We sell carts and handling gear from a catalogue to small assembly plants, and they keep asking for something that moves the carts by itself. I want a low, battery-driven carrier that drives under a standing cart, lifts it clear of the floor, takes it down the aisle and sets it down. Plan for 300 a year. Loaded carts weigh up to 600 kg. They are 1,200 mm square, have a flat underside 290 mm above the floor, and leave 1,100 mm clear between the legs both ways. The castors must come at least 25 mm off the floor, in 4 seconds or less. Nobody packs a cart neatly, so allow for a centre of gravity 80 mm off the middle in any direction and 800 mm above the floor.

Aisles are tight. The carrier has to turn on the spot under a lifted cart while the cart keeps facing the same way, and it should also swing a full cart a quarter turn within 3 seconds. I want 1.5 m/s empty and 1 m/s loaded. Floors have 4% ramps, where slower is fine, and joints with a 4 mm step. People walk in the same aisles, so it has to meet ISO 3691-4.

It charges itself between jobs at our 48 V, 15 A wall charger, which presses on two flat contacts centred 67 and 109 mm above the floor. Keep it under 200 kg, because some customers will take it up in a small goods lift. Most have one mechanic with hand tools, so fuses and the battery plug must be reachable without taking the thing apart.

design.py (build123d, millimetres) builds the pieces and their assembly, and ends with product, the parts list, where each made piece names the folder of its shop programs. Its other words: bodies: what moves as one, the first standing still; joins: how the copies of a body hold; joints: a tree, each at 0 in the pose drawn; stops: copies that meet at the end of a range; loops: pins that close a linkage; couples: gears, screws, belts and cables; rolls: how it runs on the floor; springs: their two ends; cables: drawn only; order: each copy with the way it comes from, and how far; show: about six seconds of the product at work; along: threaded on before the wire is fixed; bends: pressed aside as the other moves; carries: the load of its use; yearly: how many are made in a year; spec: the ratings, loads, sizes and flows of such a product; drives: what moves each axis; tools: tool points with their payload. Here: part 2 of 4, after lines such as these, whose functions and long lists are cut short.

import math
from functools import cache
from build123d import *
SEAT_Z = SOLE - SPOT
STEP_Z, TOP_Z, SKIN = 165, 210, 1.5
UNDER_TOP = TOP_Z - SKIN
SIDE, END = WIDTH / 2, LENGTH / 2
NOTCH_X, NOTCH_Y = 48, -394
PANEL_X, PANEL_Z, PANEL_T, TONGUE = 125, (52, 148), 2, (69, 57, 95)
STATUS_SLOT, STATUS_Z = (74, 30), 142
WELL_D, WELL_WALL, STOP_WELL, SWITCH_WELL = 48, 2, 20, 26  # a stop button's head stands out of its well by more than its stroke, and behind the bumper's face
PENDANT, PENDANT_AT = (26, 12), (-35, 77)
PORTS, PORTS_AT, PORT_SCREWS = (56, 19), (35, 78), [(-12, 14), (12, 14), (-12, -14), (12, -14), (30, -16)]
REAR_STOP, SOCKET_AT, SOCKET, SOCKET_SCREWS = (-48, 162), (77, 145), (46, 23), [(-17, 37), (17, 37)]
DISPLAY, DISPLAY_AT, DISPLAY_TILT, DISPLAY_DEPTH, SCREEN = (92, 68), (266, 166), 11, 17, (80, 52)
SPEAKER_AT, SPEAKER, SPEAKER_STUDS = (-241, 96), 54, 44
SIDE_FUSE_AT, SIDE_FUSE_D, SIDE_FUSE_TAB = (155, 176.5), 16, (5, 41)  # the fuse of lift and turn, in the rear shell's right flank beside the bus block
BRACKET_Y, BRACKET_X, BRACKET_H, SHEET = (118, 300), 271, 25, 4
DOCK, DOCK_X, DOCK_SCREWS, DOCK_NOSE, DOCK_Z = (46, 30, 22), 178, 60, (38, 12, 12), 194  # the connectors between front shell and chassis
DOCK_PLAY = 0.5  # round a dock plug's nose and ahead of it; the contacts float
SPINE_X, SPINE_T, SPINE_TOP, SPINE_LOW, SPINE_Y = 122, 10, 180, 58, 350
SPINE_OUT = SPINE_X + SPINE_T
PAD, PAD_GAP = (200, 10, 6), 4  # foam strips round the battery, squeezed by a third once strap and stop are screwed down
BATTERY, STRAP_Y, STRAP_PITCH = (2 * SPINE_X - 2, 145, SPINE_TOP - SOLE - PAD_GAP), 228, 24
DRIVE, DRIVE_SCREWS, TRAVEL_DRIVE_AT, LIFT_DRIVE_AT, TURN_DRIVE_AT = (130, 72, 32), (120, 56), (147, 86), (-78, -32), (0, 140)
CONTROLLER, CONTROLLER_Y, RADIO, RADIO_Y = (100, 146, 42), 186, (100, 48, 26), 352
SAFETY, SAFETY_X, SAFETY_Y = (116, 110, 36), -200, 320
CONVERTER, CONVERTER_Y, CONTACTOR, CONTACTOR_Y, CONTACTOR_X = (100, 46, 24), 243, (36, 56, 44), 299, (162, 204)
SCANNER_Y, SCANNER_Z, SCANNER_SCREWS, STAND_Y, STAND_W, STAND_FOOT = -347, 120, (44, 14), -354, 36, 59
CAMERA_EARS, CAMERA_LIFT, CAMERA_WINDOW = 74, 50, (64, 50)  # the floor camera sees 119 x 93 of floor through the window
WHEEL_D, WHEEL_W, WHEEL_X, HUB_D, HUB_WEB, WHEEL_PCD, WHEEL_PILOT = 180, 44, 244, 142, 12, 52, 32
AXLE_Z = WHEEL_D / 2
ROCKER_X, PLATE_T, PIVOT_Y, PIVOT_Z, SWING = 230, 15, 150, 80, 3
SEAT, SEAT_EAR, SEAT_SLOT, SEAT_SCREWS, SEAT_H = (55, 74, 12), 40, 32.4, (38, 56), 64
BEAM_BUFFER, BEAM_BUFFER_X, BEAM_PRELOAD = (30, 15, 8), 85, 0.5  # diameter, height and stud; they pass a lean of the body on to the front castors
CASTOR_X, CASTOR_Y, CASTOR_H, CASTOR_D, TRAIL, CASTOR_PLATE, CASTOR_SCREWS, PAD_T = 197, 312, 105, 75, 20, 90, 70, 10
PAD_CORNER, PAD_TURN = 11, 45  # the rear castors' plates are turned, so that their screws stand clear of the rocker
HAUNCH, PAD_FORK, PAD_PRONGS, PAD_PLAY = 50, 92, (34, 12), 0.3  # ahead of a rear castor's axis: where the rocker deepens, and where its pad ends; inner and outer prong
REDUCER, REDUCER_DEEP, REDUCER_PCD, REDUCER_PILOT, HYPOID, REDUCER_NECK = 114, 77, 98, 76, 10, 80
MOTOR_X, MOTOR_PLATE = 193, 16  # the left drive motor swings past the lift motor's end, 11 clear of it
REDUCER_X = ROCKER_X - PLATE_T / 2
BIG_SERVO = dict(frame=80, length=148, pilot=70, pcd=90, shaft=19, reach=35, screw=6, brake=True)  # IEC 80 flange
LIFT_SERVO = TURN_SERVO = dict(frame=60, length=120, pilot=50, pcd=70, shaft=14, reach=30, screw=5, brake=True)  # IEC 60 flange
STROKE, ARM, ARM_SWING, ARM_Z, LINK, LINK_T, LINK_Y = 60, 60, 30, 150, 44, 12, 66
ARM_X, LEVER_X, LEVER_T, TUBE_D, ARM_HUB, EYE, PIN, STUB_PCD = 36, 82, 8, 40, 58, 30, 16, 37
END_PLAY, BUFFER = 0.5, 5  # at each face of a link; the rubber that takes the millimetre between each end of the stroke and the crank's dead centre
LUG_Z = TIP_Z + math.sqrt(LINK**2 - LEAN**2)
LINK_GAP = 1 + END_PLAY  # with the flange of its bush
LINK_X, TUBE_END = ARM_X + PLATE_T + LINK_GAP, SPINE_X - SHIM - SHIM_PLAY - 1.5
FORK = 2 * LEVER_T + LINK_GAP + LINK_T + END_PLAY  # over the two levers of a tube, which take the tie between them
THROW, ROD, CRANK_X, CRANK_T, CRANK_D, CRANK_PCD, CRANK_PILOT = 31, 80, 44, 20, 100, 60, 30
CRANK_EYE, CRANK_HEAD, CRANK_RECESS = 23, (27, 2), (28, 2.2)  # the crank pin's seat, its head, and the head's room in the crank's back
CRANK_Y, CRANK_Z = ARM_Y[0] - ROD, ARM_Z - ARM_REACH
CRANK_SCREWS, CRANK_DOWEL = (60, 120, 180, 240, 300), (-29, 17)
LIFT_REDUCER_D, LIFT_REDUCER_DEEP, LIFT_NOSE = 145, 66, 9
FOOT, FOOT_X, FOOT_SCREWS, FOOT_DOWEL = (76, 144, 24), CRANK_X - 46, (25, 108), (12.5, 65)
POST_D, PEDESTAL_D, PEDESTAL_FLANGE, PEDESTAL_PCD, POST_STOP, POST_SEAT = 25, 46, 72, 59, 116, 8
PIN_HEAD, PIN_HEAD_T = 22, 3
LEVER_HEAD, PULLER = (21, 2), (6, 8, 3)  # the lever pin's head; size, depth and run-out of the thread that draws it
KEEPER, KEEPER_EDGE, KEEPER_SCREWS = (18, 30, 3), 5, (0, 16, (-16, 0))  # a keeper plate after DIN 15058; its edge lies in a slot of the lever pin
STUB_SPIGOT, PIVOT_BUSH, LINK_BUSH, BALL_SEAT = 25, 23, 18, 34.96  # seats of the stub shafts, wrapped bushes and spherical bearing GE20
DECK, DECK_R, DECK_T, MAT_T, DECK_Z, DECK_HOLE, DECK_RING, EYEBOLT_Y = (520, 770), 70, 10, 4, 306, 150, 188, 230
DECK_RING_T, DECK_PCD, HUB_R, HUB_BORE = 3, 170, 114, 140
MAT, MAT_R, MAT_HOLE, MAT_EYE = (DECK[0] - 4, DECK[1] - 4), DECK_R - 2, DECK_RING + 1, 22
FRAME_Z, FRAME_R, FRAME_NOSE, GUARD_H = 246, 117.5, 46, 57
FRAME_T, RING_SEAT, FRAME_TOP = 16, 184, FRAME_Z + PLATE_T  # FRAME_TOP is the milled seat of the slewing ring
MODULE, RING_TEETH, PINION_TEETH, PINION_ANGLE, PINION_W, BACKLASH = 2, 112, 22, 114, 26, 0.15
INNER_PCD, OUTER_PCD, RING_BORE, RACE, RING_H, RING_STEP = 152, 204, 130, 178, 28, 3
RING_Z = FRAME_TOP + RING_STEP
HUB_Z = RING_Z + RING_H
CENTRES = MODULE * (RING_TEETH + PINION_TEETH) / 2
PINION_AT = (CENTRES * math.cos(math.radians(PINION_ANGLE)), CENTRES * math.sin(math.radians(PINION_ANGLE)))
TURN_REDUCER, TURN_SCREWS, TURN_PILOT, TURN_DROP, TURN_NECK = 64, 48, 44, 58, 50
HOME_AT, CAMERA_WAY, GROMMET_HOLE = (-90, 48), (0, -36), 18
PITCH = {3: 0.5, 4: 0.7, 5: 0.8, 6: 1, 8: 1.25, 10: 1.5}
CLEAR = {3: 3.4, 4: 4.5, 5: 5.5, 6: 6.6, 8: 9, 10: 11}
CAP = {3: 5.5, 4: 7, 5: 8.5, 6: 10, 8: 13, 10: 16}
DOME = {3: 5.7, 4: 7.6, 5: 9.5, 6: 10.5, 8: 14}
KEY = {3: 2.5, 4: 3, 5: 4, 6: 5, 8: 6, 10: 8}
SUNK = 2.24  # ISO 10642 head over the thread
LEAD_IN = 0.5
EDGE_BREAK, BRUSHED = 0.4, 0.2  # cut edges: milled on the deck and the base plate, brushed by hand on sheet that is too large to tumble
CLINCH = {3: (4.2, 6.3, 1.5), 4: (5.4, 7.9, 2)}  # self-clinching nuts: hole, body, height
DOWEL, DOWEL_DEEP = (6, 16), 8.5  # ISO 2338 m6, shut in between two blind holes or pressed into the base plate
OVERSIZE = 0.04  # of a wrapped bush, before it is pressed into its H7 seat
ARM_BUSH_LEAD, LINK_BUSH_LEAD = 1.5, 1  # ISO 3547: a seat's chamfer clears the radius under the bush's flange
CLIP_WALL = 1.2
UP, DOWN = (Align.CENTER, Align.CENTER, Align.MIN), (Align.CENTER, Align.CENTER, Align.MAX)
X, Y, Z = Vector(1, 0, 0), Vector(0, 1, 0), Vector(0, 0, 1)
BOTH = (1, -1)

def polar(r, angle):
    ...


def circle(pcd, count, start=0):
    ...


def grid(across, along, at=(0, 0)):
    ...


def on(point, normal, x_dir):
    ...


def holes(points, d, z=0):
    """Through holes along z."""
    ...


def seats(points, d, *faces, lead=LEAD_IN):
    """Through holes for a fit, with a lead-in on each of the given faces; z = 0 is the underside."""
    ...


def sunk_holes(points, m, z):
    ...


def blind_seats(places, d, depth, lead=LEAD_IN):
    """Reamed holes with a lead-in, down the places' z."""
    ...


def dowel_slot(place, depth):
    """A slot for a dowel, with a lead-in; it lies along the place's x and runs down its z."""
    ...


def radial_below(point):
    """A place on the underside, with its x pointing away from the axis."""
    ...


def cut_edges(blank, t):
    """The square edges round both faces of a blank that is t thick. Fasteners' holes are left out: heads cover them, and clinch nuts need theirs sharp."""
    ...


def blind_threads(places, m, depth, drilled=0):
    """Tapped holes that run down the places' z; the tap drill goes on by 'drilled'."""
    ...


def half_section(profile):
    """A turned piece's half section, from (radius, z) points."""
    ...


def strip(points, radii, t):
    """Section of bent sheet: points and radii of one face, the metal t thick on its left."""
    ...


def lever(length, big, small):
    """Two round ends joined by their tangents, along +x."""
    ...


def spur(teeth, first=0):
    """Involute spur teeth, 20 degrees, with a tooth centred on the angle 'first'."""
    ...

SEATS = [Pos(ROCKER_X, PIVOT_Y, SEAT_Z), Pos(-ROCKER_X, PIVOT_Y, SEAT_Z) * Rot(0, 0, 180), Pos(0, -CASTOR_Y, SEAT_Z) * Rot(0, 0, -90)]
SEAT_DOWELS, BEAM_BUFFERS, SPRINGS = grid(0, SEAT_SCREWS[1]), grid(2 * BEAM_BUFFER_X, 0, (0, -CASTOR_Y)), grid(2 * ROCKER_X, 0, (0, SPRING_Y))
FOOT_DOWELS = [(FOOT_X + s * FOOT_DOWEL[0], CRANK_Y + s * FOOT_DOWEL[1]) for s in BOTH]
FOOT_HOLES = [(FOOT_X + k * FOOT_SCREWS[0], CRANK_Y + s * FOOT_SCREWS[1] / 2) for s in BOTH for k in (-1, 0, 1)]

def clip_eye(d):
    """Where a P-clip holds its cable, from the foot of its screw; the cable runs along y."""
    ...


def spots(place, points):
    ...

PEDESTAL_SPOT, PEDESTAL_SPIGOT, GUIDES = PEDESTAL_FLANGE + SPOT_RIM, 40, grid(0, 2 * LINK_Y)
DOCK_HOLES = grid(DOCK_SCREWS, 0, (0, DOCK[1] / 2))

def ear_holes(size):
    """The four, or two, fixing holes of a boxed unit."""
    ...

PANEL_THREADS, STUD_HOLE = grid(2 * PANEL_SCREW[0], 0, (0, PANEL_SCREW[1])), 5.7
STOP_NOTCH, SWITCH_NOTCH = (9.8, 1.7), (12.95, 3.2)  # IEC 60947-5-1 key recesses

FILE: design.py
ROCKER_PAD_HOLES = spots(Rot(0, 0, PAD_TURN), grid(CASTOR_SCREWS, CASTOR_SCREWS))


def make_rocker_pad():
    """The right rear castor's pad; turned over, it is the left one. Its fork is the flange of the rocker's neck.
    Fillets of 6 join it to the rocker above and below, and return round the prongs, the haunch and the toe."""
    arm_x = ROCKER_X - CASTOR_X
    inner, outer = arm_x - PLATE_T / 2 - PAD_PRONGS[0], arm_x + PLATE_T / 2 + PAD_PRONGS[1]
    with BuildPart() as pad:
        with BuildSketch() as plan:
            RectangleRounded(CASTOR_PLATE + 2, CASTOR_PLATE + 2, PAD_CORNER, rotation=PAD_TURN)
            with Locations((inner, 0)):
                RectangleRounded(outer - inner, PAD_FORK, PAD_T / 2, align=(Align.MIN, Align.MAX))
            fillet([v for v in plan.vertices() if min(abs(v.X - inner), abs(v.X - outer)) < 0.01 and PAD_T - PAD_FORK < v.Y < 0], PAD_CORNER)
            with Locations((arm_x, PAD_PLAY - HAUNCH)):
                Rectangle(PLATE_T + 2 * PAD_PLAY, PAD_FORK, align=(Align.CENTER, Align.MAX), mode=Mode.SUBTRACT)
        extrude(amount=PAD_T)
        holes(ROCKER_PAD_HOLES, CLEAR[8])
    return pad.part


SEAT_CHAMFER, PIVOT_EYE = 4, on((SEAT[0] / 2, 0, PIVOT_Z - SEAT_Z), X, Y)
SEAT_DOWEL_SEATS = [on((*p, 0), -Z, X) for p in SEAT_DOWELS]


def make_pivot_seat():
    with BuildPart() as seat:
        Box(SEAT[0], SEAT_EAR, SEAT_H, align=UP)
        chamfer(seat.edges().filter_by(Axis.X).group_by(Axis.Z)[-1], SEAT_CHAMFER)
        Box(SEAT_SLOT, SEAT_EAR, SEAT_H, align=UP, mode=Mode.SUBTRACT)
        Box(*SEAT, align=UP)
        holes(grid(*SEAT_SCREWS), CLEAR[8])
        blind_seats(SEAT_DOWEL_SEATS, DOWEL[0], DOWEL_DEEP)
        with Locations(PIVOT_EYE):
            CounterSinkHole(10, 10 + LEAD_IN, counter_sink_angle=90)
    return seat.part


TIGHT, FREE = {16: 0.017, 20: 0.021, CRANK_EYE: 0.021}, 0.02  # on the radius: s6 in an H7 eye, and the running fit in a bush
CLIPS = {16: (15.2, 1, 3.7, 2.2, 1.7, 3.4, 3.3), 20: (19, 1.2, 4, 2.6, 2, 4, 3.6)}  # DIN 471: groove, thickness, lug, back, hole, lug width, gap


def fitted(d):
    """The radii of a pin's pressed land and of its journal."""
    return (d / 2 + TIGHT[d], d / 2 - FREE)


def pin_end(d, at):
    """A journal that ends in a circlip groove at z = at, and a lead-in."""
    r, (groove, t) = d / 2 - FREE, CLIPS[d][:2]
    return [(r, at), (groove / 2, at), (groove / 2, at + t + 0.1), (r, at + t + 0.1), (r, at + t + 2), (r - 0.6, at + t + 2.6), (0, at + t + 2.6)]


def headed_pin(d, head, land, at):
    """Head under z = 0, then the land that is pressed in, then the journal."""
    return [(0, -PIN_HEAD_T), (head / 2 - 0.5, -PIN_HEAD_T), (head / 2, 0.5 - PIN_HEAD_T), (head / 2, 0), (d / 2 + TIGHT[d], 0), (d / 2 + TIGHT[d], land - 0.5), (d / 2 - FREE, land), *pin_end(d, at)]


LINK_CLIP = PLATE_T + LINK_GAP + LINK_T + END_PLAY
LEVER_GRIP, TIE_CLIP = FORK + LINK_CLIP - PLATE_T, FORK + 0.1
PIVOT_PIN_PROFILE = headed_pin(20, 28, (SEAT[0] - SEAT_SLOT) / 2 - 1, SEAT[0] + 0.1)
LINK_PIN_PROFILE = headed_pin(PIN, PIN_HEAD, PLATE_T, LINK_CLIP)
TIE_PIN_PROFILE = headed_pin(PIN, PIN_HEAD, LEVER_T, TIE_CLIP)
LEVER_PIN_R, LEVER_PIN_L, KEEPER_SLOT, KEEPER_Z = PIN / 2 - 0.01, LEVER_GRIP + KEEPER[2] + 2, KEEPER[2] + 0.4, LEVER_GRIP + KEEPER[2] / 2  # g6: it slides in the fork's H7 eyes
LEVER_PIN_PROFILE = [(0, -LEVER_HEAD[1]), (LEVER_HEAD[0] / 2 - 0.5, -LEVER_HEAD[1]), (LEVER_HEAD[0] / 2, 0.5 - LEVER_HEAD[1]), (LEVER_HEAD[0] / 2, 0),
                     (LEVER_PIN_R, 0), (LEVER_PIN_R, LEVER_PIN_L - 0.6), (LEVER_PIN_R - 0.6, LEVER_PIN_L), (0, LEVER_PIN_L)]
PULLER_THREAD = on((0, 0, -LEVER_HEAD[1]), -Z, X)
ROD_X = LEVER_X - LINK_GAP - LINK_T
BALL_W = 16
BALL_Z = ROD_X + LINK_T / 2 - BALL_W / 2 - CRANK_X  # where the spherical bearing's inner ring begins on the crank pin
CRANK_LAND, CRANK_JOURNAL, CRANK_PIN_BACK = fitted(CRANK_EYE)[0], fitted(20)[1], CRANK_RECESS[1] - CRANK_HEAD[1]
CRANK_PIN_PROFILE = [(0, CRANK_PIN_BACK), (CRANK_HEAD[0] / 2 - 0.5, CRANK_PIN_BACK), (CRANK_HEAD[0] / 2, CRANK_PIN_BACK + 0.5), (CRANK_HEAD[0] / 2, CRANK_RECESS[1]), (CRANK_LAND, CRANK_RECESS[1]),
                     (CRANK_LAND, BALL_Z - 1), (CRANK_EYE / 2 - 0.3, BALL_Z), (CRANK_JOURNAL, BALL_Z), *pin_end(20, BALL_Z + BALL_W + 0.1)]
STUB_FLANGE = 5
STUB_PROFILE = [(0, -STUB_FLANGE), (25.5, -STUB_FLANGE), (26, 0.5 - STUB_FLANGE), (26, 0), (STUB_SPIGOT / 2 - FREE, 0), (STUB_SPIGOT / 2 - FREE, SPINE_T - 0.5), (STUB_SPIGOT / 2 - 0.5, SPINE_T), (10 - FREE, SPINE_T),
                (10 - FREE, SPINE_T + 22), (9 - FREE, SPINE_T + 23), (0, SPINE_T + 23)]


def make_pivot_pin():
    with BuildPart() as pin:
        revolve(half_section(PIVOT_PIN_PROFILE), Axis.Z)
    return pin.part


# ================================================================ lift
def make_link_pin():
    with BuildPart() as pin:
        revolve(half_section(LINK_PIN_PROFILE), Axis.Z)
    return pin.part


def make_lever_pin():
    """Slides through the rod, the front fork and the tie by hand. With its keeper off, it draws out toward the middle of the chassis."""
    with BuildPart() as pin:
        revolve(half_section(LEVER_PIN_PROFILE), Axis.Z)
        with Locations((-KEEPER_EDGE, 0, KEEPER_Z)):
            Box(PIN, PIN, KEEPER_SLOT, align=(Align.MAX, Align.CENTER, Align.CENTER), mode=Mode.SUBTRACT)
        blind_threads([PULLER_THREAD], *PULLER)
    return pin.part


def make_pin_keeper():
    """Keeps the lever pin, whose axis is z, from turning and from walking out."""
    with BuildPart() as keeper:
        with BuildSketch():
            with Locations((-KEEPER_EDGE, 0)):
                RectangleRounded(*KEEPER[:2], 3, align=(Align.MAX, Align.CENTER))
        extrude(amount=KEEPER[2])
        holes(grid(*KEEPER_SCREWS), CLEAR[5])
    return keeper.part


def make_tie_pin():
    """Pressed into the rear fork; its head works the limit switches."""
    with BuildPart() as pin:
        revolve(half_section(TIE_PIN_PROFILE), Axis.Z)
    return pin.part


def make_crank_pin():
    """Pressed in from the crank's back, where its head is shut in by the reducer's flange. The end of its land is the rod bearing's shoulder."""
    with BuildPart() as pin:
        revolve(half_section(CRANK_PIN_PROFILE), Axis.Z)
    return pin.part


STUB_HOLES = [on((*p, -STUB_FLANGE), -Z, X) for p in circle(STUB_PCD, 4, 45)]


def make_stub_shaft():
    with BuildPart() as shaft:
        revolve(half_section(STUB_PROFILE), Axis.Z)
        with Locations(*STUB_HOLES):
            CounterSinkHole(CLEAR[5] / 2, SUNK * 5 / 2, counter_sink_angle=90)
    return shaft.part


CRANK_PROFILE = [(CRANK_PILOT / 2 + 0.5, 0), (CRANK_D / 2 - 0.5, 0), (CRANK_D / 2, 0.5), (CRANK_D / 2, CRANK_T - 0.5), (CRANK_D / 2 - 0.5, CRANK_T), (CRANK_PILOT / 2, CRANK_T), (CRANK_PILOT / 2, 0.5)]
CRANK_HOLES, CRANK_DOWEL_SEAT = [polar(CRANK_PCD / 2, a) for a in CRANK_SCREWS], radial_below(CRANK_DOWEL)


def make_crank():
    with BuildPart() as crank:
        revolve(half_section(CRANK_PROFILE), Axis.Z)
        with Locations(on((THROW, 0, 0), -Z, X)):
            Hole(CRANK_RECESS[0] / 2, CRANK_RECESS[1])
        blind_seats([on((THROW, 0, CRANK_RECESS[1]), -Z, X)], CRANK_EYE, CRANK_T)
        dowel_slot(CRANK_DOWEL_SEAT, DOWEL_DEEP)  # the pilot centres the crank, and the dowel bears on the slot's flanks
        sunk_holes(CRANK_HOLES, 8, CRANK_T)
    return crank.part


def make_connecting_rod():
    with BuildPart() as rod:
        extrude(lever(ROD, 26, EYE / 2 + 1), amount=LINK_T, dir=Z)
        seats([(0, 0)], BALL_SEAT, LINK_T)
        seats([(ROD, 0)], LINK_BUSH, LINK_T, lead=LINK_BUSH_LEAD)
    return rod.part


def bar_link(length):
    with BuildPart() as link:
        with BuildSketch():
            with Locations((length / 2, 0)):
                SlotCenterToCenter(length, EYE)
        extrude(amount=LINK_T)
        seats([(0, 0), (length, 0)], LINK_BUSH, 0, LINK_T, lead=LINK_BUSH_LEAD)
    return link.part


def make_lift_link():
    return bar_link(LINK)


def make_tie_bar():
    return bar_link(2 * LINK_Y)


def arm_plate(t):
    with BuildPart() as arm:
        extrude(lever(ARM, ARM_HUB / 2, EYE / 2), amount=t, dir=Z)
        holes([(0, 0)], TUBE_D + 0.3)
        seats([(ARM, 0)], PIN, 0, t)
    return arm.part


def make_lift_arm():
    return arm_plate(PLATE_T)


KEEPER_THREADS = spots(Pos(ARM, 0), grid(*KEEPER_SCREWS))


def make_lift_lever():
    """Two of them make a fork on each tube."""
    return arm_plate(LEVER_T)


def make_keeper_lever():
    """The front fork's outer lever, tapped for the keeper."""
    with BuildPart() as arm:
        add(make_lift_lever())
        holes(KEEPER_THREADS, 5)
    return arm.part


TUBE_BORE, TUBE_SEAT, TUBE_ENDS = 22, 24, [on((0, 0, s * TUBE_END), s * Z, X) for s in BOTH]


def make_arm_tube():
    with BuildPart() as tube:
        Cylinder(TUBE_D / 2, 2 * TUBE_END)
        holes([(0, 0)], TUBE_BORE)
        blind_seats(TUBE_ENDS, PIVOT_BUSH, TUBE_SEAT, ARM_BUSH_LEAD)
    return tube.part


PEDESTAL_H, PEDESTAL_STEP, PEDESTAL_T, SPIGOT_R = FRAME_Z - STROKE - BUFFER - SEAT_Z, POST_STOP - SEAT_Z, 11, PEDESTAL_SPIGOT / 2 - 0.01
PEDESTAL_PROFILE = [(17.5, -4), (SPIGOT_R - 0.5, -4), (SPIGOT_R, -3.5), (SPIGOT_R, 0), (PEDESTAL_FLANGE / 2 - 0.5, 0), (PEDESTAL_FLANGE / 2, 0.5), (PEDESTAL_FLANGE / 2, PEDESTAL_T - 0.5),
                    (PEDESTAL_FLANGE / 2 - 0.5, PEDESTAL_T), (PEDESTAL_D / 2 + 1, PEDESTAL_T), (PEDESTAL_D / 2, PEDESTAL_T + 1),
                    (PEDESTAL_D / 2, PEDESTAL_H - 1), (PEDESTAL_D / 2 - 1, PEDESTAL_H), (14.5, PEDESTAL_H), (14, PEDESTAL_H - 0.5), (14, PEDESTAL_STEP), (17, PEDESTAL_STEP), (17, -3.5)]


def make_guide_pedestal():
    with BuildPart() as pedestal:
        revolve(half_section(PEDESTAL_PROFILE), Axis.Z)
        holes(circle(PEDESTAL_PCD, 4, 45), CLEAR[6])
    return pedestal.part


POST_L, POST_R, POST_TAP = FRAME_Z + POST_SEAT - POST_STOP + BUFFER, POST_D / 2 - FREE, (21, 5)
POST_PROFILE = [(0, 0), (POST_R - 1, 0), (POST_R, 1), (POST_R, POST_L - 0.5), (POST_R - 0.5, POST_L), (0, POST_L)]


def make_guide_post():
    with BuildPart() as post:
        revolve(half_section(POST_PROFILE), Axis.Z)
        blind_threads([Pos(0, 0, POST_L), Rot(180, 0, 0)], 10, *POST_TAP)
    return post.part


STOP_WASHER = (32, 8)


def make_stop_washer():
    with BuildPart() as washer:
        Cylinder(STOP_WASHER[0] / 2, STOP_WASHER[1], align=UP)
        sunk_holes([(0, 0)], 10, STOP_WASHER[1])
    return washer.part


INNER_HOLES, INNER_DOWELS = circle(INNER_PCD, 8, 22.5), circle(INNER_PCD, 2)
TURN_HOLES, GUARD_TAP, GUARD_PLAY = grid(TURN_SCREWS, TURN_SCREWS, PINION_AT), (8, 3), 0.3
GUARD_SLOPE = math.degrees(math.acos((FRAME_R - FRAME_NOSE) / CENTRES))
GUARD_RUN = math.sqrt(CENTRES**2 - (FRAME_R - FRAME_NOSE) ** 2)
GUARD_SEAM = Rot(0, 0, PINION_ANGLE - GUARD_SLOPE) * on((FRAME_R, GUARD_RUN / 2, PLATE_T / 2), X, Y)
GUARD_SCREWS = [GUARD_SEAM * Pos(s * 14, 0) for s in BOTH] + [Rot(0, 0, a) * on((FRAME_R, 0, PLATE_T / 2), X, Y) for a in (180, 260, 340)]


def make_frame_plate():
    with BuildPart() as plate:
        extrude(Rot(0, 0, PINION_ANGLE) * lever(CENTRES, FRAME_R, FRAME_NOSE), amount=FRAME_T, dir=Z)
        with Locations((0, 0, PLATE_T)):
            Cylinder(RING_SEAT / 2, FRAME_T, align=UP, mode=Mode.SUBTRACT)
        seats([PINION_AT], TURN_PILOT, 0)
        holes([CAMERA_WAY], GROMMET_HOLE)
        holes(INNER_HOLES + [HOME_AT], 8)
        blind_seats([Pos(*p, PLATE_T) for p in INNER_DOWELS], DOWEL[0], DOWEL_DEEP)
        holes(grid(CAMERA_EARS, 0), 4)
        sunk_holes(TURN_HOLES, 6, FRAME_T)
        sunk_holes(grid(0, 2 * LINK_Y), 10, PLATE_T)
        blind_seats([on((*p, 0), -Z, X) for p in grid(0, 2 * LINK_Y)], POST_D, POST_SEAT)
        blind_threads(GUARD_SCREWS, 4, *GUARD_TAP)
    return plate.part


def make_frame_lug():
    with BuildPart() as lug:
        with BuildSketch():
            Circle(EYE / 2)
            Rectangle(EYE, FRAME_Z - LUG_Z, align=(Align.CENTER, Align.MIN))
        extrude(amount=PLATE_T)
        seats([(0, 0)], PIN, 0, PLATE_T)
    return lug.part


def make_gear_guard():
    with BuildPart() as guard:
        with BuildSketch():
            add(lever(CENTRES, FRAME_R + GUARD_PLAY + SKIN, FRAME_NOSE + GUARD_PLAY + SKIN), rotation=PINION_ANGLE)
            add(lever(CENTRES, FRAME_R + GUARD_PLAY, FRAME_NOSE + GUARD_PLAY), rotation=PINION_ANGLE, mode=Mode.SUBTRACT)
        extrude(amount=GUARD_H)
        with Locations(GUARD_SEAM):
            Box(2, 2 * GUARD_H, 4 * SKIN, mode=Mode.SUBTRACT)
        with Locations(*GUARD_SCREWS):
            Cylinder(CLEAR[4] / 2, 4 * SKIN, mode=Mode.SUBTRACT)
    return guard.part


# ================================================================ deck
PINION_BORE, KEY_W, KEY_L, KEY_TOP, KEY_SUNK = 20, 6, 22, 12.8, 3.5  # DIN 6885 keyway
PINION_GRIP = 0.04  # s6 in H7: the fit alone carries 150 N m, so that reversals do not hammer the key


def make_pinion():
    with BuildPart() as pinion:
        extrude(spur(PINION_TEETH), amount=PINION_W, dir=Z)
        holes([(0, 0)], PINION_BORE)
        Box(KEY_TOP, KEY_W, PINION_W, align=(Align.MIN, Align.CENTER, Align.MIN), mode=Mode.SUBTRACT)
    return pinion.part


OUTER_HOLES, TRIM_HOLES, HUB_T = circle(OUTER_PCD, 8, 22.5), circle(DECK_PCD, 8), DECK_Z - HUB_Z
DECK_HOLES, DECK_DOWELS = circle(DECK_PCD, 8, 22.5), circle(DECK_PCD, 2, 10)  # M8 of class 10.9 at 25 N m hold against a rack on the deck's ends; the dowels turn it
HUB_TOP, HUB_PILOT = HUB_T + DECK_T - 0.5, DECK_HOLE / 2 - 0.4  # the collar leads the deck onto its dowels
DECK_HUB_PROFILE = [(HUB_BORE / 2, -2), (RACE / 2 + 2.45, -2), (RACE / 2 + 2.95, -1.5), (RACE / 2 + 2.95, 0), (HUB_R, 0), (HUB_R, HUB_T), (HUB_PILOT, HUB_T), (HUB_PILOT, HUB_TOP - 1),
                    (HUB_PILOT - 1, HUB_TOP), (HUB_BORE / 2 + 0.5, HUB_TOP), (HUB_BORE / 2, HUB_TOP - 0.5)]


def make_deck_hub():
    """Stays on the slewing ring when the deck comes off."""
    with BuildPart() as hub:
        revolve(half_section(DECK_HUB_PROFILE), Axis.Z)
        sunk_holes(OUTER_HOLES, 8, HUB_T)
        holes(DECK_HOLES, 8)
        blind_seats([Pos(*p, HUB_T) for p in DECK_DOWELS], DOWEL[0], DOWEL_DEEP)
    return hub.part


EYEBOLTS, TRIM_THREADS, TRIM_TAP = grid(0, 2 * EYEBOLT_Y), [Pos(*p, DECK_T) for p in TRIM_HOLES], (6, 2)


def deck_blank():
    """The deck plate as it is cut."""
    with BuildPart() as deck:
        with BuildSketch():
            RectangleRounded(*DECK, DECK_R)
        extrude(amount=DECK_T)
        holes([(0, 0)], DECK_HOLE)
    return deck.part


def make_deck_plate():
    with BuildPart() as deck:
        add(deck_blank())
        chamfer(cut_edges(deck.part, DECK_T), EDGE_BREAK)
        holes(EYEBOLTS, 10)  # for lifting eyes
        sunk_holes(DECK_HOLES, 8, DECK_T)
        seats(DECK_DOWELS[:1], DOWEL[0], 0, DECK_T)  # one dowel locates the deck
        dowel_slot(radial_below(DECK_DOWELS[1]), DECK_T)  # the other clocks it
        blind_threads(TRIM_THREADS, 3, *TRIM_TAP)
    return deck.part


def make_deck_ring():
    """Covers the deck's screws and dowels, inside the mat."""
    with BuildPart() as ring:
        Cylinder(DECK_RING / 2, DECK_RING_T, align=UP)
        holes([(0, 0)], DECK_HOLE)
        sunk_holes(TRIM_HOLES, 3, DECK_RING_T)
    return ring.part


def make_deck_mat():
    with BuildPart() as mat:
        with BuildSketch():
            RectangleRounded(*MAT, MAT_R)
        extrude(amount=MAT_T)
        holes([(0, 0)], MAT_HOLE)
        holes(EYEBOLTS, MAT_EYE)
    return mat.part


# ================================================================ standard parts
@cache
def make_screw(standard, m, length):
    r, tip = m / 2, 0.5 * PITCH[m]
    with BuildPart() as screw:
        shank = [(r, tip - length), (r - tip, -length), (0, -length)]
        if standard == "ISO4762":
            top, key, head = m, KEY[m], [(CAP[m] / 2 - m / 10, m), (CAP[m] / 2, 0.9 * m), (CAP[m] / 2, 0), (r, 0)]
        elif standard == "ISO7380":
            top, key = 0.55 * m, 0.62 * m
            head = [(0.42 * m, top), (0.36 * DOME[m], 0.7 * top), (DOME[m] / 2, 0.15 * top), (DOME[m] / 2, 0), (r, 0)]
        elif standard == "TAPPING":
            top, key, head = 2.4, 1.8, [(1.8, 2.4), (2.75, 1.4), (2.75, 0), (1.45, 0)]
            shank = [(1.45, 2.3 - length), (0.3, -length), (0, -length)]
        else:
            top, key, head = 0, 0.62 * m, [(SUNK * r, 0), (r, r - SUNK * r)]
        revolve(half_section([(0, top), *head, *shank]), Axis.Z)
        with BuildSketch(Plane.XY.offset(top)):
            RegularPolygon(key / 2, 6, major_radius=False)
        extrude(amount=-0.4 * m, mode=Mode.SUBTRACT)
    return screw.part

@cache
def make_nut(d, flats, height):
    with BuildPart() as nut:
        with BuildSketch():
            RegularPolygon(flats / 2, 6, major_radius=False)
            Circle(d / 2, mode=Mode.SUBTRACT)
        extrude(amount=height)
    return nut.part


@cache
def make_ring(bore, outside, height):
    """Washer, sleeve, wrapped bush, rubber buffer or coil spring."""
    with BuildPart() as ring:
        Cylinder(outside / 2, height, align=UP)
        holes([(0, 0)], bore)
    return ring.part


@cache
def make_flanged_bush(bore, outside, length, flange):
    wall, r = (outside - bore) / 2, (outside + OVERSIZE) / 2
    with BuildPart() as bush:
        revolve(half_section([(bore / 2, wall), (bore / 2, wall - length), (r - 0.2, wall - length), (r, wall - length + 0.6), (r, 0), (flange / 2, 0), (flange / 2, wall)]), Axis.Z)
        fillet([e for e in bush.edges().filter_by(GeomType.CIRCLE) if abs(e.radius - r) + abs(e.arc_center.Z) < 0.01], wall)
    return bush.part


@cache
def make_circlip(d):
    groove, t, lug, back, hole, wide, gap = CLIPS[d]
    r, across = groove / 2, (gap + wide) / 2
    with BuildPart() as clip:
        with BuildSketch():
            with Locations((0, 0.2 * back)):
                Circle(r + 0.8 * back)
            with Locations((-across, -0.6 * r), (across, -0.6 * r)):
                Rectangle(wide, r + lug, align=(Align.CENTER, Align.MAX))
            Circle(r + lug, mode=Mode.INTERSECT)
            Circle(r, mode=Mode.SUBTRACT)
            Rectangle(gap, r + 2 * lug, align=(Align.CENTER, Align.MAX), mode=Mode.SUBTRACT)
        extrude(amount=t)
        holes(grid(2 * across, 0, (0, -math.sqrt((r + lug - hole) ** 2 - across**2))), hole)
    return clip.part


@cache
def make_standoff(m, flats, length, stud):
    with BuildPart() as standoff:
        with BuildSketch():
            RegularPolygon(flats / 2, 6, major_radius=False)
        extrude(amount=length)
        Cylinder(m / 2, stud, align=DOWN)
        blind_threads([Pos(0, 0, length)], m, min(2 * m, length - 1))
    return standoff.part


def make_dowel():
    with BuildPart() as dowel:
        Cylinder(DOWEL[0] / 2, DOWEL[1], align=UP)
        chamfer(dowel.edges().filter_by(GeomType.CIRCLE), 0.6)
    return dowel.part


@cache
def make_clinch_nut(m):
    shank, body, height = CLINCH[m]
    with BuildPart() as nut:
        Cylinder(body / 2, height, align=UP)
        Cylinder(shank / 2, 0.9, align=DOWN)
        holes([(0, 0)], m)
    return nut.part


def make_lock_nut():
    with BuildPart() as nut:
        add(make_nut(5, 8, 4.7))
        with Locations((0, 0, 4.7)):
            Cone(3.75, 3.2, 1.5, align=UP)
        holes([(0, 0)], 5)
    return nut.part


@cache
def make_p_clip(d):
    x, _, z = clip_eye(d)
    with BuildPart() as clip:
        with BuildSketch(Plane.XZ):
            with Locations((-5, 0)):
                Rectangle(x + 5, 2 * CLIP_WALL, align=(Align.MIN, Align.MIN))
            with Locations((x, z)):
                Circle(z)
                Circle(d / 2, mode=Mode.SUBTRACT)
        extrude(amount=5, both=True)
        holes([(0, 0)], CLEAR[4])
    return clip.part


def make_grommet():
    """Split along one side, so that it goes round a cable that has its plug on."""
    r = GROMMET_HOLE / 2
    with BuildPart() as grommet:
        revolve(half_section([(2, -2), (r, -2), (r + 1, 0), (r, 0), (r, PLATE_T), (r + 3, PLATE_T), (r + 3, PLATE_T + 2), (2, PLATE_T + 2)]), Axis.Z)
    return grommet.part


def make_battery_pad():
    with BuildPart() as pad:
        Box(*PAD, align=UP)
    return pad.part


def make_beam_buffer():
    with BuildPart() as buffer:
        Cylinder(BEAM_BUFFER[0] / 2, BEAM_BUFFER[1], align=UP)
        Cylinder(3, BEAM_BUFFER[2], align=DOWN)
    return buffer.part


def make_weld_stud():
    with BuildPart() as stud:
        Cylinder(2.75, 1, align=UP)
        Cylinder(2, 10, align=UP)
    return stud.part


def make_key():
    with BuildPart() as key:
        with BuildSketch():
            SlotOverall(KEY_L, KEY_W)
        extrude(amount=KEY_W)
    return key.part


def make_ball_inner():
    with BuildPart() as ring:
        Sphere(14.5)
        Cylinder(15, BALL_W, mode=Mode.INTERSECT)
        holes([(0, 0)], 20)
    return ring.part


def make_ball_outer():
    with BuildPart() as ring:
        Cylinder(17.5, LINK_T)
        Sphere(14.55, mode=Mode.SUBTRACT)
    return ring.part


SERVO_FLANGE, SERVO_PLUG = 8, 14


def servo(frame, length, pilot, pcd, shaft, reach, screw, brake):
    """Stator, brake and encoder housings. The flange is z = 0 and the shaft points to +z; the plugs stand on +x."""
    notch = pcd / 2 * math.sqrt(0.5) - CAP[screw] / 2 - 1
    with BuildPart() as case:
        with BuildSketch():
            RectangleRounded(frame, frame, 5)
        extrude(amount=-length)
        with Locations(*[(x, y, -SERVO_FLANGE) for x, y in grid(frame, frame)]):
            Box(frame - 2 * notch, frame - 2 * notch, length, align=DOWN, mode=Mode.SUBTRACT)
        for joint in (22, 52) if brake else (22,):
            with BuildSketch(Plane.XY.offset(joint - length)):
                Rectangle(frame, frame)
                Rectangle(frame - 2, frame - 2, mode=Mode.SUBTRACT)
            extrude(amount=1, mode=Mode.SUBTRACT)
        Cylinder(pilot / 2, 3, align=UP)
        with Locations(*[(frame / 2, y, 36 - length) for y in (-9, 9)]):
            Box(SERVO_PLUG, 14, 22, align=(Align.MIN, Align.CENTER, Align.CENTER))  # keyed power and encoder plugs
        holes(circle(pcd, 4, 45), CLEAR[screw])
        revolve(half_section([(r + 0.1 * (r > 0), z) for r, z in rotor_profile(frame, length, shaft, reach, brake, 0.5)]), Axis.Z, mode=Mode.SUBTRACT)
    return case.part


def rotor_profile(frame, length, shaft, reach, brake, play=0):
    """Shaft, magnet rotor, brake disc and encoder disc."""
    r, back = shaft / 2, (58 if brake else 28) - length
    disc = lambda radius, z0, z1: [(r, z0 + play), (radius + play, z0 + play), (radius + play, z1 - play), (r, z1 - play)]
    return [(0, reach), (r, reach), *disc(frame / 4, -16, back), *(disc(0.3 * frame, 40 - length, 35 - length) if brake else []), *disc(15, 13 - length, 11 - length), (r, 8 - length - play), (0, 8 - length - play)]


SHAFT_KEY = {14: (5, 2), 19: (6, 2.5)}  # DIN 6885: width, and height over the shaft


def servo_rotor(frame, length, shaft, reach, brake, **_):
    wide, proud = SHAFT_KEY[shaft]
    with BuildPart() as rotor:
        revolve(half_section(rotor_profile(frame, length, shaft, reach, brake)), Axis.Z)
        with BuildSketch(Plane.YZ):
            with Locations((0, reach - 13)):
                SlotOverall(22, wide, rotation=90)
        extrude(amount=shaft / 2 + proud)
    return rotor.part


def reducer_input(shaft, reach, length):
    """The reducer's keyed hollow shaft with its first gear, in the motor's coordinates."""
    wide, proud = SHAFT_KEY[shaft]
    with BuildPart() as hub:
        revolve(half_section([(shaft / 2, 5), (shaft / 2 + 6.5, 5), (shaft / 2 + 6.5, length), (0, length), (0, reach), (shaft / 2, reach)]), Axis.Z)
        Box(shaft / 2 + proud + 0.3, wide, reach, align=(Align.MIN, Align.CENTER, Align.MIN), mode=Mode.SUBTRACT)
    return hub.part


def motor_seat(place, size, depth):
    """Pilot, hub room and tapped holes for a servo whose flange lies at place."""
    with Locations(place):
        Cylinder(size["pilot"] / 2, 4, align=UP, mode=Mode.SUBTRACT)
        Cylinder(size["shaft"] / 2 + 6.7, depth + 0.5, align=UP, mode=Mode.SUBTRACT)
    blind_threads(motor_threads(place, size), size["screw"], 2 * size["screw"] + 2)


def motor_threads(place, size):
    return [place * Pos(*p) * Rot(180, 0, 0) for p in circle(size["pcd"], 4, 45)]


DRIVE_INPUT, DRIVE_HUB = on((-REDUCER_NECK, HYPOID, MOTOR_X - REDUCER_X), X, Z), 50
DRIVE_THREADS = [Pos(*p) for p in circle(REDUCER_PCD, 8, 22.5)]
DRIVE_FACE = WHEEL_X - REDUCER_X
REDUCER_CLIPS = [(on((0, REDUCER / 2, z), Y, Z), d) for z, d in ((-43, 9), (-17, 4))]  # motor and encoder cable


def drive_output_profile(play=0):
    return [(0, -70 - play), (20 + play, -70 - play), (20 + play, -58 - play), (42 + play, -58 - play), (42 + play, -46.5 + play), (20 + play, -46.5 + play),
            (20 + play, -12 - play), (34 + play, -12 - play), (34 + play, DRIVE_FACE), (0, DRIVE_FACE)]


def make_right_drive_reducer():
    with BuildPart() as case:
        Box(REDUCER, REDUCER, REDUCER_DEEP, align=DOWN)
        chamfer(case.edges().filter_by(Axis.Z), 17)
        with Locations((0, HYPOID)):
            Box(REDUCER_NECK, BIG_SERVO["frame"], REDUCER_X - MOTOR_X + BIG_SERVO["frame"] / 2, align=(Align.MAX, Align.CENTER, Align.MAX))
        with Locations(DRIVE_INPUT):
            Box(BIG_SERVO["frame"], BIG_SERVO["frame"], MOTOR_PLATE, align=UP)
        Cylinder(REDUCER_PILOT / 2 - FREE, PLATE_T - 1, align=UP)
        revolve(half_section(drive_output_profile(0.1)), Axis.Z, mode=Mode.SUBTRACT)
        motor_seat(DRIVE_INPUT, BIG_SERVO, DRIVE_HUB)
        blind_threads(DRIVE_THREADS, 8, 13)
        blind_threads([place for place, _ in REDUCER_CLIPS], 4, 8)
    return case.part


def make_left_drive_reducer():
    with BuildPart() as case:
        mirror(make_right_drive_reducer(), Plane.YZ)
    return case.part


WHEEL_THREADS = [Pos(*p, DRIVE_FACE) for p in circle(WHEEL_PCD, 6)]


def make_drive_output():
    with BuildPart() as output:
        revolve(half_section(drive_output_profile()), Axis.Z)
        Cylinder(WHEEL_PILOT / 2 - FREE, DRIVE_FACE + 8, align=UP)
        blind_threads(WHEEL_THREADS, 8, 16)
    return output.part


LIFT_INPUT, LIFT_HUB = on((0, 0, -LIFT_REDUCER_DEEP), Z, Y), 44
CRANK_THREADS = [Pos(*p) for p in CRANK_HOLES]


def lift_output_profile(play=0):
    return [(0, -27 - play), (46 + play, -27 - play), (46 + play, -15 + play), (40 + play, -15 + play), (40 + play, 0), (0, 0)]


on_foot = lambda points: [on((y - CRANK_Y, SEAT_Z - CRANK_Z, x - CRANK_X), -Y, X) for x, y in points]
FOOT_THREADS = on_foot(FOOT_HOLES)


def make_lift_reducer():
    """The output flange's face is z = 0; y is up."""
    with BuildPart() as case:
        with BuildSketch(Plane.XY.offset(-LIFT_NOSE)):
            Circle(LIFT_REDUCER_D / 2)
        extrude(amount=LIFT_NOSE - LIFT_REDUCER_DEEP)
        with Locations((0, 0, -4)):
            Cylinder(52, LIFT_NOSE, align=DOWN)  # seal carrier
        with Locations((0, SEAT_Z - CRANK_Z, FOOT_X - CRANK_X)):
            Box(FOOT[1], FOOT[2], FOOT[0], align=(Align.CENTER, Align.MIN, Align.CENTER))
        blind_threads(FOOT_THREADS, 10, 19)
        blind_seats(on_foot(FOOT_DOWELS), DOWEL[0], DOWEL_DEEP)
        revolve(half_section(lift_output_profile(0.1)), Axis.Z, mode=Mode.SUBTRACT)
        motor_seat(LIFT_INPUT, LIFT_SERVO, LIFT_HUB)
    return case.part


def make_lift_output():
    with BuildPart() as output:
        revolve(half_section(lift_output_profile()), Axis.Z)
        Cylinder(CRANK_PILOT / 2 - FREE, 6, align=UP)
        with Locations(LIFT_INPUT):
            Cylinder(LIFT_SERVO["shaft"] / 2 + 6.7, LIFT_HUB + 0.5, align=UP, mode=Mode.SUBTRACT)  # the eccentric shaft runs in it
        blind_threads(CRANK_THREADS, 8, 16)
        blind_seats([Pos(*CRANK_DOWEL)], DOWEL[0], DOWEL_DEEP)
    return output.part


TURN_INPUT, TURN_HUB = on((TURN_NECK, 0, -TURN_DROP), -X, Y), 38
TURN_THREADS = [Pos(*p) for p in grid(TURN_SCREWS, TURN_SCREWS)]
PINION_SEAT = RING_Z + (RING_H - PINION_W) / 2 - FRAME_Z
KEY_AT = on((PINION_BORE / 2 - KEY_SUNK, 0, PINION_SEAT + PINION_W / 2 - 0.5), X, Z)


def turn_output_profile(play=0):
    return [(0, -82 - play), (9 + play, -82 - play), (9 + play, -43.5 - play), (25 + play, -43.5 - play), (25 + play, -33 + play), (12.5 + play, -33 + play), (12.5 + play, PINION_SEAT), (0, PINION_SEAT)]


def make_turn_reducer():
    with BuildPart() as case:
        with BuildSketch():
            RectangleRounded(TURN_REDUCER, TURN_REDUCER, 5)
        extrude(amount=-TURN_DROP - TURN_REDUCER / 2)
        with Locations(TURN_INPUT):
            Box(TURN_SERVO["frame"], TURN_SERVO["frame"], TURN_NECK, align=UP)
        Cylinder(TURN_PILOT / 2 - FREE, PLATE_T - 1, align=UP)
        revolve(half_section(turn_output_profile(0.1)), Axis.Z, mode=Mode.SUBTRACT)
        motor_seat(TURN_INPUT, TURN_SERVO, TURN_HUB)
        blind_threads(TURN_THREADS, 6, 13)
    return case.part


TURN_SHAFT_END = Pos(0, 0, PINION_SEAT + PINION_W - 0.5)


def make_turn_output():
    with BuildPart() as output:
        revolve(half_section(turn_output_profile()), Axis.Z)
        Cylinder((PINION_BORE + PINION_GRIP) / 2, TURN_SHAFT_END.position.Z, align=UP)
        chamfer(output.edges().sort_by(Axis.Z)[-1], LEAD_IN)
        with BuildSketch(Plane(KEY_AT)):
            SlotOverall(KEY_L, KEY_W)
        extrude(amount=KEY_W, mode=Mode.SUBTRACT)
        blind_threads([TURN_SHAFT_END], 6, 16)
    return output.part


RING_TOP = RING_STEP + RING_H
RING_THREADS = [Pos(*p, RING_TOP) for p in OUTER_HOLES]
RACEWAY = lambda play: [(RACE / 2 - play, 12 - play), (RACE / 2 + 4 + play, 16), (RACE / 2 - play, 20 + play)]


def make_slewing_inner():
    with BuildPart() as ring:
        revolve(half_section([(RING_BORE / 2, 0), (RACE / 2, 0), *RACEWAY(0), (RACE / 2, RING_H), (RING_BORE / 2, RING_H)]), Axis.Z)
        with Locations(*[(*p, RING_H) for p in INNER_HOLES]):
            CounterBoreHole(CLEAR[8] / 2, 7.25, 9)
        blind_seats([on((*p, 0), -Z, X) for p in INNER_DOWELS], DOWEL[0], DOWEL_DEEP)
    return ring.part


def make_slewing_outer():
    with BuildPart() as ring:
        extrude(Pos(0, 0, RING_STEP) * spur(RING_TEETH, PINION_ANGLE), amount=RING_H, dir=Z)
        bore = [(r + 0.2, z) for r, z in [(RACE / 2, 0), *RACEWAY(0), (RACE / 2, RING_TOP - 2.5)]]
        revolve(half_section([(0, 0), *bore, (RACE / 2 + 3, RING_TOP - 2.5), (RACE / 2 + 3, RING_TOP), (0, RING_TOP)]), Axis.Z, mode=Mode.SUBTRACT)
        blind_threads(RING_THREADS, 8, 19)
        with Locations((*HOME_AT, RING_STEP)):
            Hole(6, 5)  # home mark
    return ring.part


CASTOR_THREADS = [Pos(*p) for p in grid(CASTOR_SCREWS, CASTOR_SCREWS)]
CASTOR_AXLE = CASTOR_D / 2 - CASTOR_H


def make_castor_plate():
    with BuildPart() as plate:
        with BuildSketch():
            RectangleRounded(CASTOR_PLATE, CASTOR_PLATE, 10)
        extrude(amount=-10)
        revolve(half_section([(0, -10), (20, -10), (20, -16), (24, -16), (24, -20), (0, -20)]), Axis.Z)
        holes(grid(CASTOR_SCREWS, CASTOR_SCREWS), 8)
    return plate.part


def make_castor_fork():
    with BuildPart() as fork:
        revolve(half_section([(20.1, -10.1), (34, -10.1), (34, -24), (30, -28), (0, -28), (0, -20.1), (24.1, -20.1), (24.1, -15.9), (20.1, -15.9)]), Axis.Z)
        with BuildSketch(Plane.YZ):
            Polygon((-22, -26), (TRAIL - 10, CASTOR_AXLE - 5), (TRAIL + 10, CASTOR_AXLE - 5), (26, -26), align=None)
            with Locations((TRAIL, CASTOR_AXLE)):
                Circle(14)
                Circle(6.05, mode=Mode.SUBTRACT)
        extrude(amount=4.9, both=True)
    return fork.part


def make_castor_wheels():
    with BuildPart() as wheels:
        with Locations((0, 0, -14.5), (0, 0, 14.5)):
            Cylinder(CASTOR_D / 2, 19)
        fillet(wheels.edges().filter_by(GeomType.CIRCLE), 4)
        Cylinder(6, 52)
    return wheels.part


EAR_T = 3


def socket_row(size, count):
    """The floors of a row of sockets on a unit's top."""
    return [((k - (count - 1) / 2) * (size[0] - 20) / count, 8 - size[1] / 2, size[2] - 5) for k in range(count)]


DRIVE_SOCKETS, RADIO_SOCKETS, CONVERTER_SOCKETS = socket_row(DRIVE, 4), socket_row(RADIO, 3), socket_row(CONVERTER, 3)
SAFETY_SOCKETS = [(x, y, SAFETY[2] - 5) for y in (-40, 32, -10) for x in (-18, 0, 18, 36)]
CONTROLLER_SOCKETS = [(x, 5 - CONTROLLER[1] / 2, z) for z in (31.5, 15.5) for x in (-30, -18, -6, 6, 18, 30)] + [(20, 60, CONTROLLER[2] - 5)]


def boxed_unit(size, fixings, sockets=(), socket=(20, 10, 10), fins=0):
    """A cased unit on a fixing plate, with keyed plug sockets and cooling fins."""
    w, d, h = size
    inner = (w - 20, d) if w > 60 else (w, d - 20)
    with BuildPart() as unit:
        with BuildSketch():
            RectangleRounded(*inner, 3)
        extrude(amount=h)
        Box(w, d, EAR_T, align=UP)
        holes(fixings, CLEAR[4])
        for x, y, z in sockets:
            with Locations((x, y, z + 5) if z == h - 5 else (x, y - 5, z)):
                Box(*socket, mode=Mode.SUBTRACT)
        if fins:
            with Locations((0, 10, h)):
                with GridLocations(inner[0] / (fins + 1), 0, fins, 1):
                    Box(4, d - 20, 12, mode=Mode.SUBTRACT)
    return unit.part


def make_contactor():
    with BuildPart() as contactor:
        add(boxed_unit(CONTACTOR, ear_holes(CONTACTOR)))
        with Locations(*[(x, 0, CONTACTOR[2]) for x in (-10, 10)]):
            Cylinder(3, 7, align=UP)  # main terminals
        with Locations((0, 0, CONTACTOR[2])):
            Box(2, 20, 12, align=UP)  # a barrier between them, which also keeps the lid off them
    return contactor.part


def wire_entries(size, count):
    """The floors of the wire entries in the front and in the rear side of a terminal housing."""
    w, d, h = size
    return [[((k - (count - 1) / 2) * (w - 16) / max(count - 1, 2), s * (d / 2 - 3), h - 8) for k in range(count)] for s in (-1, 1)]


def make_terminal_housing(size, screws, count):
    """Fuse holder or bus block under its cover."""
    with BuildPart() as housing:
        Box(*size, align=UP)
        fillet(housing.edges().group_by(Axis.Z)[-1], 3)
        Box(screws + 12, 20, EAR_T, align=UP)
        holes(grid(screws, 0), CLEAR[4])
        for s, row in zip((-1, 1), wire_entries(size, count)):
            with Locations(*[on(p, s * Y, X) for p in row]):
                Cylinder(4.8, 3, align=UP, mode=Mode.SUBTRACT)
    return housing.part


BATTERY_PLUG = (80, 36)


def make_battery():
    w, d, h = BATTERY
    with BuildPart() as pack:
        with BuildSketch():
            RectangleRounded(w, d, 8)
        extrude(amount=h)
        chamfer(pack.edges().group_by(Axis.Z)[0], 7)
        chamfer(pack.edges().group_by(Axis.Z)[-1], 3)
        extrude(Plane.XZ.offset(-30) * strip([(-50, h), (-50, h + 16), (50, h + 16), (50, h)], [8, 8], 5), amount=7, both=True)  # handle
        with Locations((*BATTERY_PLUG, h)):
            Box(30, 36, 16, align=UP)  # keyed plug: two power poles, the enable loop and the data line
    return pack.part


SCANNER_THREADS = [Pos(x, y + STAND_Y - SCANNER_Y) * Rot(180, 0, 0) for x, y in grid(*SCANNER_SCREWS)]


def make_scanner():
    with BuildPart() as scanner:
        with BuildSketch():
            RectangleRounded(84, 80, 24)
        extrude(amount=STEP_Z - SCANNER_Z)
        with BuildSketch(Plane.XY.offset(STEP_Z - SCANNER_Z)):
            RectangleRounded(2 * NOTCH_X - 2, 2 * (SCANNER_Y - NOTCH_Y) - 2, 11)  # its collar fills the notch in the lower tier
        extrude(amount=3, both=True)
        fillet(scanner.edges().group_by(Axis.Z)[-1], 2)
        with BuildSketch(Plane.XZ):
            with BuildLine():
                Polyline((0, 78), (0, 40), (31, 40), (32, 49), (40, 66), (40, 68))
                ThreePointArc((40, 68), (22, 75.5), (0, 78))
            make_face()
        revolve(axis=Axis.Z)
        with Locations((0, -40, STATUS_Z - SCANNER_Z)):
            Box(30, 2, 20, mode=Mode.SUBTRACT)  # status display
        blind_threads(SCANNER_THREADS, 4, 9)
    return scanner.part


def make_camera():
    with BuildPart() as camera:
        with BuildSketch():
            RectangleRounded(40, 40, 4)
        extrude(amount=24)
        Box(CAMERA_EARS + 10, 14, EAR_T, align=UP)
        Cylinder(11, 36, align=UP)
        with Locations((0, 0, 36)):
            Hole(8, 2)
        holes(grid(CAMERA_EARS, 0), CLEAR[4])
    return camera.part


PROX_L = 30


def make_proximity_switch():
    with BuildPart() as switch:
        Cylinder(4, PROX_L, align=DOWN)
    return switch.part


def make_push_button_body():
    with BuildPart() as body:
        revolve(half_section([(0, -30), (8.5, -30), (8.5, -16), (9.5, -16), (9.5, 0), (11, 0), (11, 1.2), (10.2, 2), (7.35, 2), (7.35, -3.1), (0, -3.1)]), Axis.Z)
        with Locations(*[(x, 0, -30) for x in (-4.75, 0, 4.75)]):
            Box(0.5, 2.8, 7, align=DOWN)
    return body.part


def make_push_button_cap():
    with BuildPart() as cap:
        with Locations((0, 0, -0.5)):
            Cylinder(7.25, 2.8, align=UP)
        fillet(cap.edges().sort_by(Axis.Z)[-1], 0.25)
    return cap.part


def make_ring_nut(d, outside, height):
    """A control's fluted fixing ring, behind its panel."""
    with BuildPart() as nut:
        with BuildSketch(Plane.XY.offset(-WELL_WALL)):
            Circle(outside / 2)
            Circle(d / 2, mode=Mode.SUBTRACT)
            with PolarLocations(outside / 2, 12):
                Circle(1, mode=Mode.SUBTRACT)
        extrude(amount=-height)
    return nut.part


def make_stop_body():
    with BuildPart() as body:
        revolve(half_section([(0, -9.5), (8, -9.5), (8, 0), (10, 0), (10, 4), (9, 5), (6.7, 5), (6.7, 0), (0, 0)]), Axis.Z)
        Box(STOP_NOTCH[0] - 0.3, STOP_NOTCH[1] - 0.2, 1.6, align=(Align.MIN, Align.CENTER, Align.MAX))  # keeps it from turning in the well
    return body.part


STOP_HEAD = 27  # over the well's floor


def make_stop_head():
    with BuildPart() as head:
        with Locations((0, 0, STOP_HEAD - 14)):
            Cylinder(15, 14, align=UP)
        fillet(head.edges().group_by(Axis.Z)[-1], 5)
        with Locations((0, 0, 4.2)):
            Cylinder(6.6, 10, align=UP)
    return head.part


def make_stop_contacts():
    with BuildPart() as block:
        with BuildSketch(Plane.XY.offset(-9.5)):
            RectangleRounded(20, 20, 2)
        extrude(amount=-6)
        with Locations(*[(*p, -15.5) for p in grid(8.8, 0)]):
            Box(8.5, 17.8, 12.5, align=DOWN)
        with Locations(*[(*p, -28) for p in grid(8.8, 13.3)]):
            Box(2.8, 0.5, 6, align=DOWN)
    return block.part


def make_selector_head():
    with BuildPart() as head:
        revolve(half_section([(0, -2), (8, -2), (8, -16), (11, -16), (11, 0), (15, 0), (15, 7.5), (13.5, 9), (11.65, 9), (11.65, 2), (0, 2)]), Axis.Z)
        with Locations((0, 11.5)):
            Box(3, 2.4, 1.6, align=DOWN)  # keeps it from turning in the panel
    return head.part


def make_selector_handle():
    with BuildPart() as handle:
        with Locations((0, 0, 2)):
            Cylinder(11.5, 7.5, align=UP)
        with BuildSketch(Plane.XY.offset(9.3)):
            with Locations((0, 0.5)):
                RectangleRounded(8, 27, 3.5)
        extrude(amount=15.7, taper=3)
    return handle.part


def make_selector_contacts():
    with BuildPart() as block:
        with Locations((0, 0, -12)):
            Box(30, 34, 8, align=DOWN)
            Box(9.8, 40, 33, align=DOWN)
            Cylinder(11.05, 4, align=DOWN, mode=Mode.SUBTRACT)
        with Locations(*[(*p, -37) for p in grid(0, 40)]):
            Box(5, 8, 4, mode=Mode.SUBTRACT)  # wire entries
    return block.part


def make_pendant_socket():
    with BuildPart() as socket:
        with BuildSketch():
            SlotOverall(PENDANT[0] + 4, PENDANT[1] + 4)
        extrude(amount=1.5)
        with BuildSketch():
            SlotOverall(*PENDANT)
        extrude(amount=-18)
        with Locations(*[(*p, 1.5) for p in grid(11, 0)]):
            Hole(1.5, 8)
        with BuildSketch(Plane.YZ):  # room for two latch arms
            with Locations(*grid(PENDANT[1], 0, (0, -8))):
                Rectangle(5, 14)
        extrude(amount=4, both=True, mode=Mode.SUBTRACT)
        with BuildSketch(Plane.YZ):
            side, catch = PENDANT[1] / 2, -PANEL_T - 0.1
            Polygon((side - 1, -16), (side, -16), (side, catch - 4), (side + 0.8, catch), (side - 1, catch), align=None)
            mirror(about=Plane.YZ)
        extrude(amount=3, both=True)
    return socket.part


PORT_THREADS = [Pos(*p) for p in PORT_SCREWS]


def make_service_ports():
    """Its flange lies behind the panel, on z = 0."""
    with BuildPart() as ports:
        with Locations((2, 0)):
            Box(PORTS[0] + 10, PORTS[1] + 22, 6, align=DOWN)
        with Locations((0, 0, PANEL_T + 1)):
            Box(*PORTS, 24, align=DOWN)
            for x, size in ((-18, (6, 13)), (0, (6, 14)), (18, (11, 12))):  # USB, HDMI and RJ45
                with Locations((x, 0)):
                    Box(*size, 12, align=DOWN, mode=Mode.SUBTRACT)
        holes(PORT_SCREWS, 3)
    return ports.part


SOCKET_THREADS = [Pos(*p) for p in SOCKET_SCREWS]


def make_charge_socket():
    with BuildPart() as socket:
        with Locations((0, 20)):
            Box(SOCKET[0] + 4, 72, 6, align=DOWN)  # it bears on the wall on both sides of its screws
        with BuildSketch(Plane.XY.offset(SKIN + 1)):
            RectangleRounded(*SOCKET, 2)
        extrude(amount=-40)
        with Locations(*[(*p, SKIN + 1) for p in grid(19, 0)]):
            Box(14, 13, 18, align=DOWN, mode=Mode.SUBTRACT)
        holes(SOCKET_SCREWS, 3)
    return socket.part


def make_display():
    with BuildPart() as display:
        Box(SCREEN[0] + 10, SCREEN[1] + 12, 9, align=DOWN)
        Box(SCREEN[0] - 0.6, SCREEN[1] - 0.6, SKIN, align=UP)
    return display.part


def make_side_fuse():
    """A fuse holder whose flange lies on the wall, on z = 0. Its cap turns off with a coin."""
    (x, tip), r = SIDE_FUSE_TAB, SIDE_FUSE_D / 2
    with BuildPart() as holder:
        revolve(half_section([(0, -34), (r - 1, -34), (r - 1, -14), (r, -14), (r, 0), (r + 3, 0), (r + 3, 2), (r + 1, 9), (0, 9)]), Axis.Z)
        with Locations((0, 0, 9)):
            Box(14, 1.6, 2, align=DOWN, mode=Mode.SUBTRACT)
        with Locations((x, 0, -34), (-x, 0, -34)):
            Box(0.8, 6.3, tip - 34, align=DOWN)
    return holder.part


def make_speaker():
    with BuildPart() as speaker:
        with BuildSketch():
            RectangleRounded(SPEAKER, SPEAKER, 5)
        extrude(amount=EAR_T)
        Cone(23, 17, 20, align=UP)
        Cone(21, 6, 6, align=UP, mode=Mode.SUBTRACT)
        holes(grid(SPEAKER_STUDS, SPEAKER_STUDS), STUD_HOLE)
    return speaker.part


DOCK_EAR = 4.5


def dock_half(top, ear, hole):
    """A hood behind the mating face y = 0, hung by two ears under z = top."""
    with BuildPart() as hood:
        with Locations((0, DOCK[1] / 2, top)):
            Box(*DOCK[:2], top + DOCK[2] / 2, align=DOWN)
            Box(DOCK_SCREWS + 12, 14, ear, align=DOWN)
        holes(DOCK_HOLES, hole)
    return hood.part


def make_dock_plug():
    with BuildPart() as plug:
        add(dock_half(UNDER_TOP - DOCK_Z, EAR_T, STUD_HOLE))
        Box(*DOCK_NOSE, align=(Align.CENTER, Align.MAX, Align.CENTER))
        chamfer(plug.edges().group_by(Axis.Y)[0], 2.5)
    return plug.part


def make_dock_socket():
    with BuildPart() as socket:
        add(dock_half(UNDER_TOP - SHEET - DOCK_Z, DOCK_EAR, CLEAR[4]))
        w, d, h = DOCK_NOSE
        Box(w + 2 * DOCK_PLAY, d + DOCK_PLAY, h + 2 * DOCK_PLAY, align=(Align.CENTER, Align.MIN, Align.CENTER), mode=Mode.SUBTRACT)
    return socket.part


def make_antenna():
    with BuildPart() as antenna:
        Box(22, 62, 1, align=UP)
    return antenna.part


# ================================================================ places
def across(x, y, z, angle=0):
    """A place whose z is the product's +x, turned about it by angle from +y."""
    return on((x, y, z), X, Y) * Rot(0, 0, angle)


def outward(s, x, y, z, angle=0):
    """The same on either side (s = 1 is the right), with z pointing away from the middle."""
    return across(x, y, z, angle) if s > 0 else across(-x, y, z, angle) * Rot(180, 0, 0)


def front(x, z, depth=0):
    return on((x, depth - END, z), -Y, X)


def rear(x, z, depth=0):
    return on((x, END - depth, z), Y, -X)


def pattern(places, points, z=0):
    return [place * Pos(*p, z) for place in places for p in points]


def lifted(places, z):
    return [place * Pos(0, 0, z) for place in places]


def turned_over(places):
    return [place * Rot(180, 0, 0) for place in places]


def copies(shape, places):
    return [place * shape for place in places]


HOME = Location()
AXLES = [on((s * REDUCER_X, 0, AXLE_Z), s * X, s * Y) for s in BOTH]
WHEELS = lifted(AXLES, DRIVE_FACE)
DRIVE_MOTORS = [on((s * MOTOR_X, -REDUCER_NECK, AXLE_Z + HYPOID), Y, s * X) for s in BOTH]
PIVOTS = [seat * PIVOT_EYE * Rot(180, 0, 0) for seat in SEATS]
CASTORS = [Pos(s * CASTOR_X, e * CASTOR_Y, CASTOR_H) for e in BOTH for s in BOTH]  # rear pair first
CASTOR_PLATES = [place * Rot(0, 0, PAD_TURN * (k < 2)) for k, place in enumerate(CASTORS)]
ROCKER_PADS = [CASTORS[0], CASTORS[1] * Pos(0, 0, PAD_T) * Rot(0, 180, 0)]
CASTOR_AXLES = [place * on((0, TRAIL, CASTOR_AXLE), X, Y) for place in CASTORS]
TRAVEL_DRIVES = [on((s * SPINE_OUT, *TRAVEL_DRIVE_AT), s * X, -s * Y) for s in BOTH]
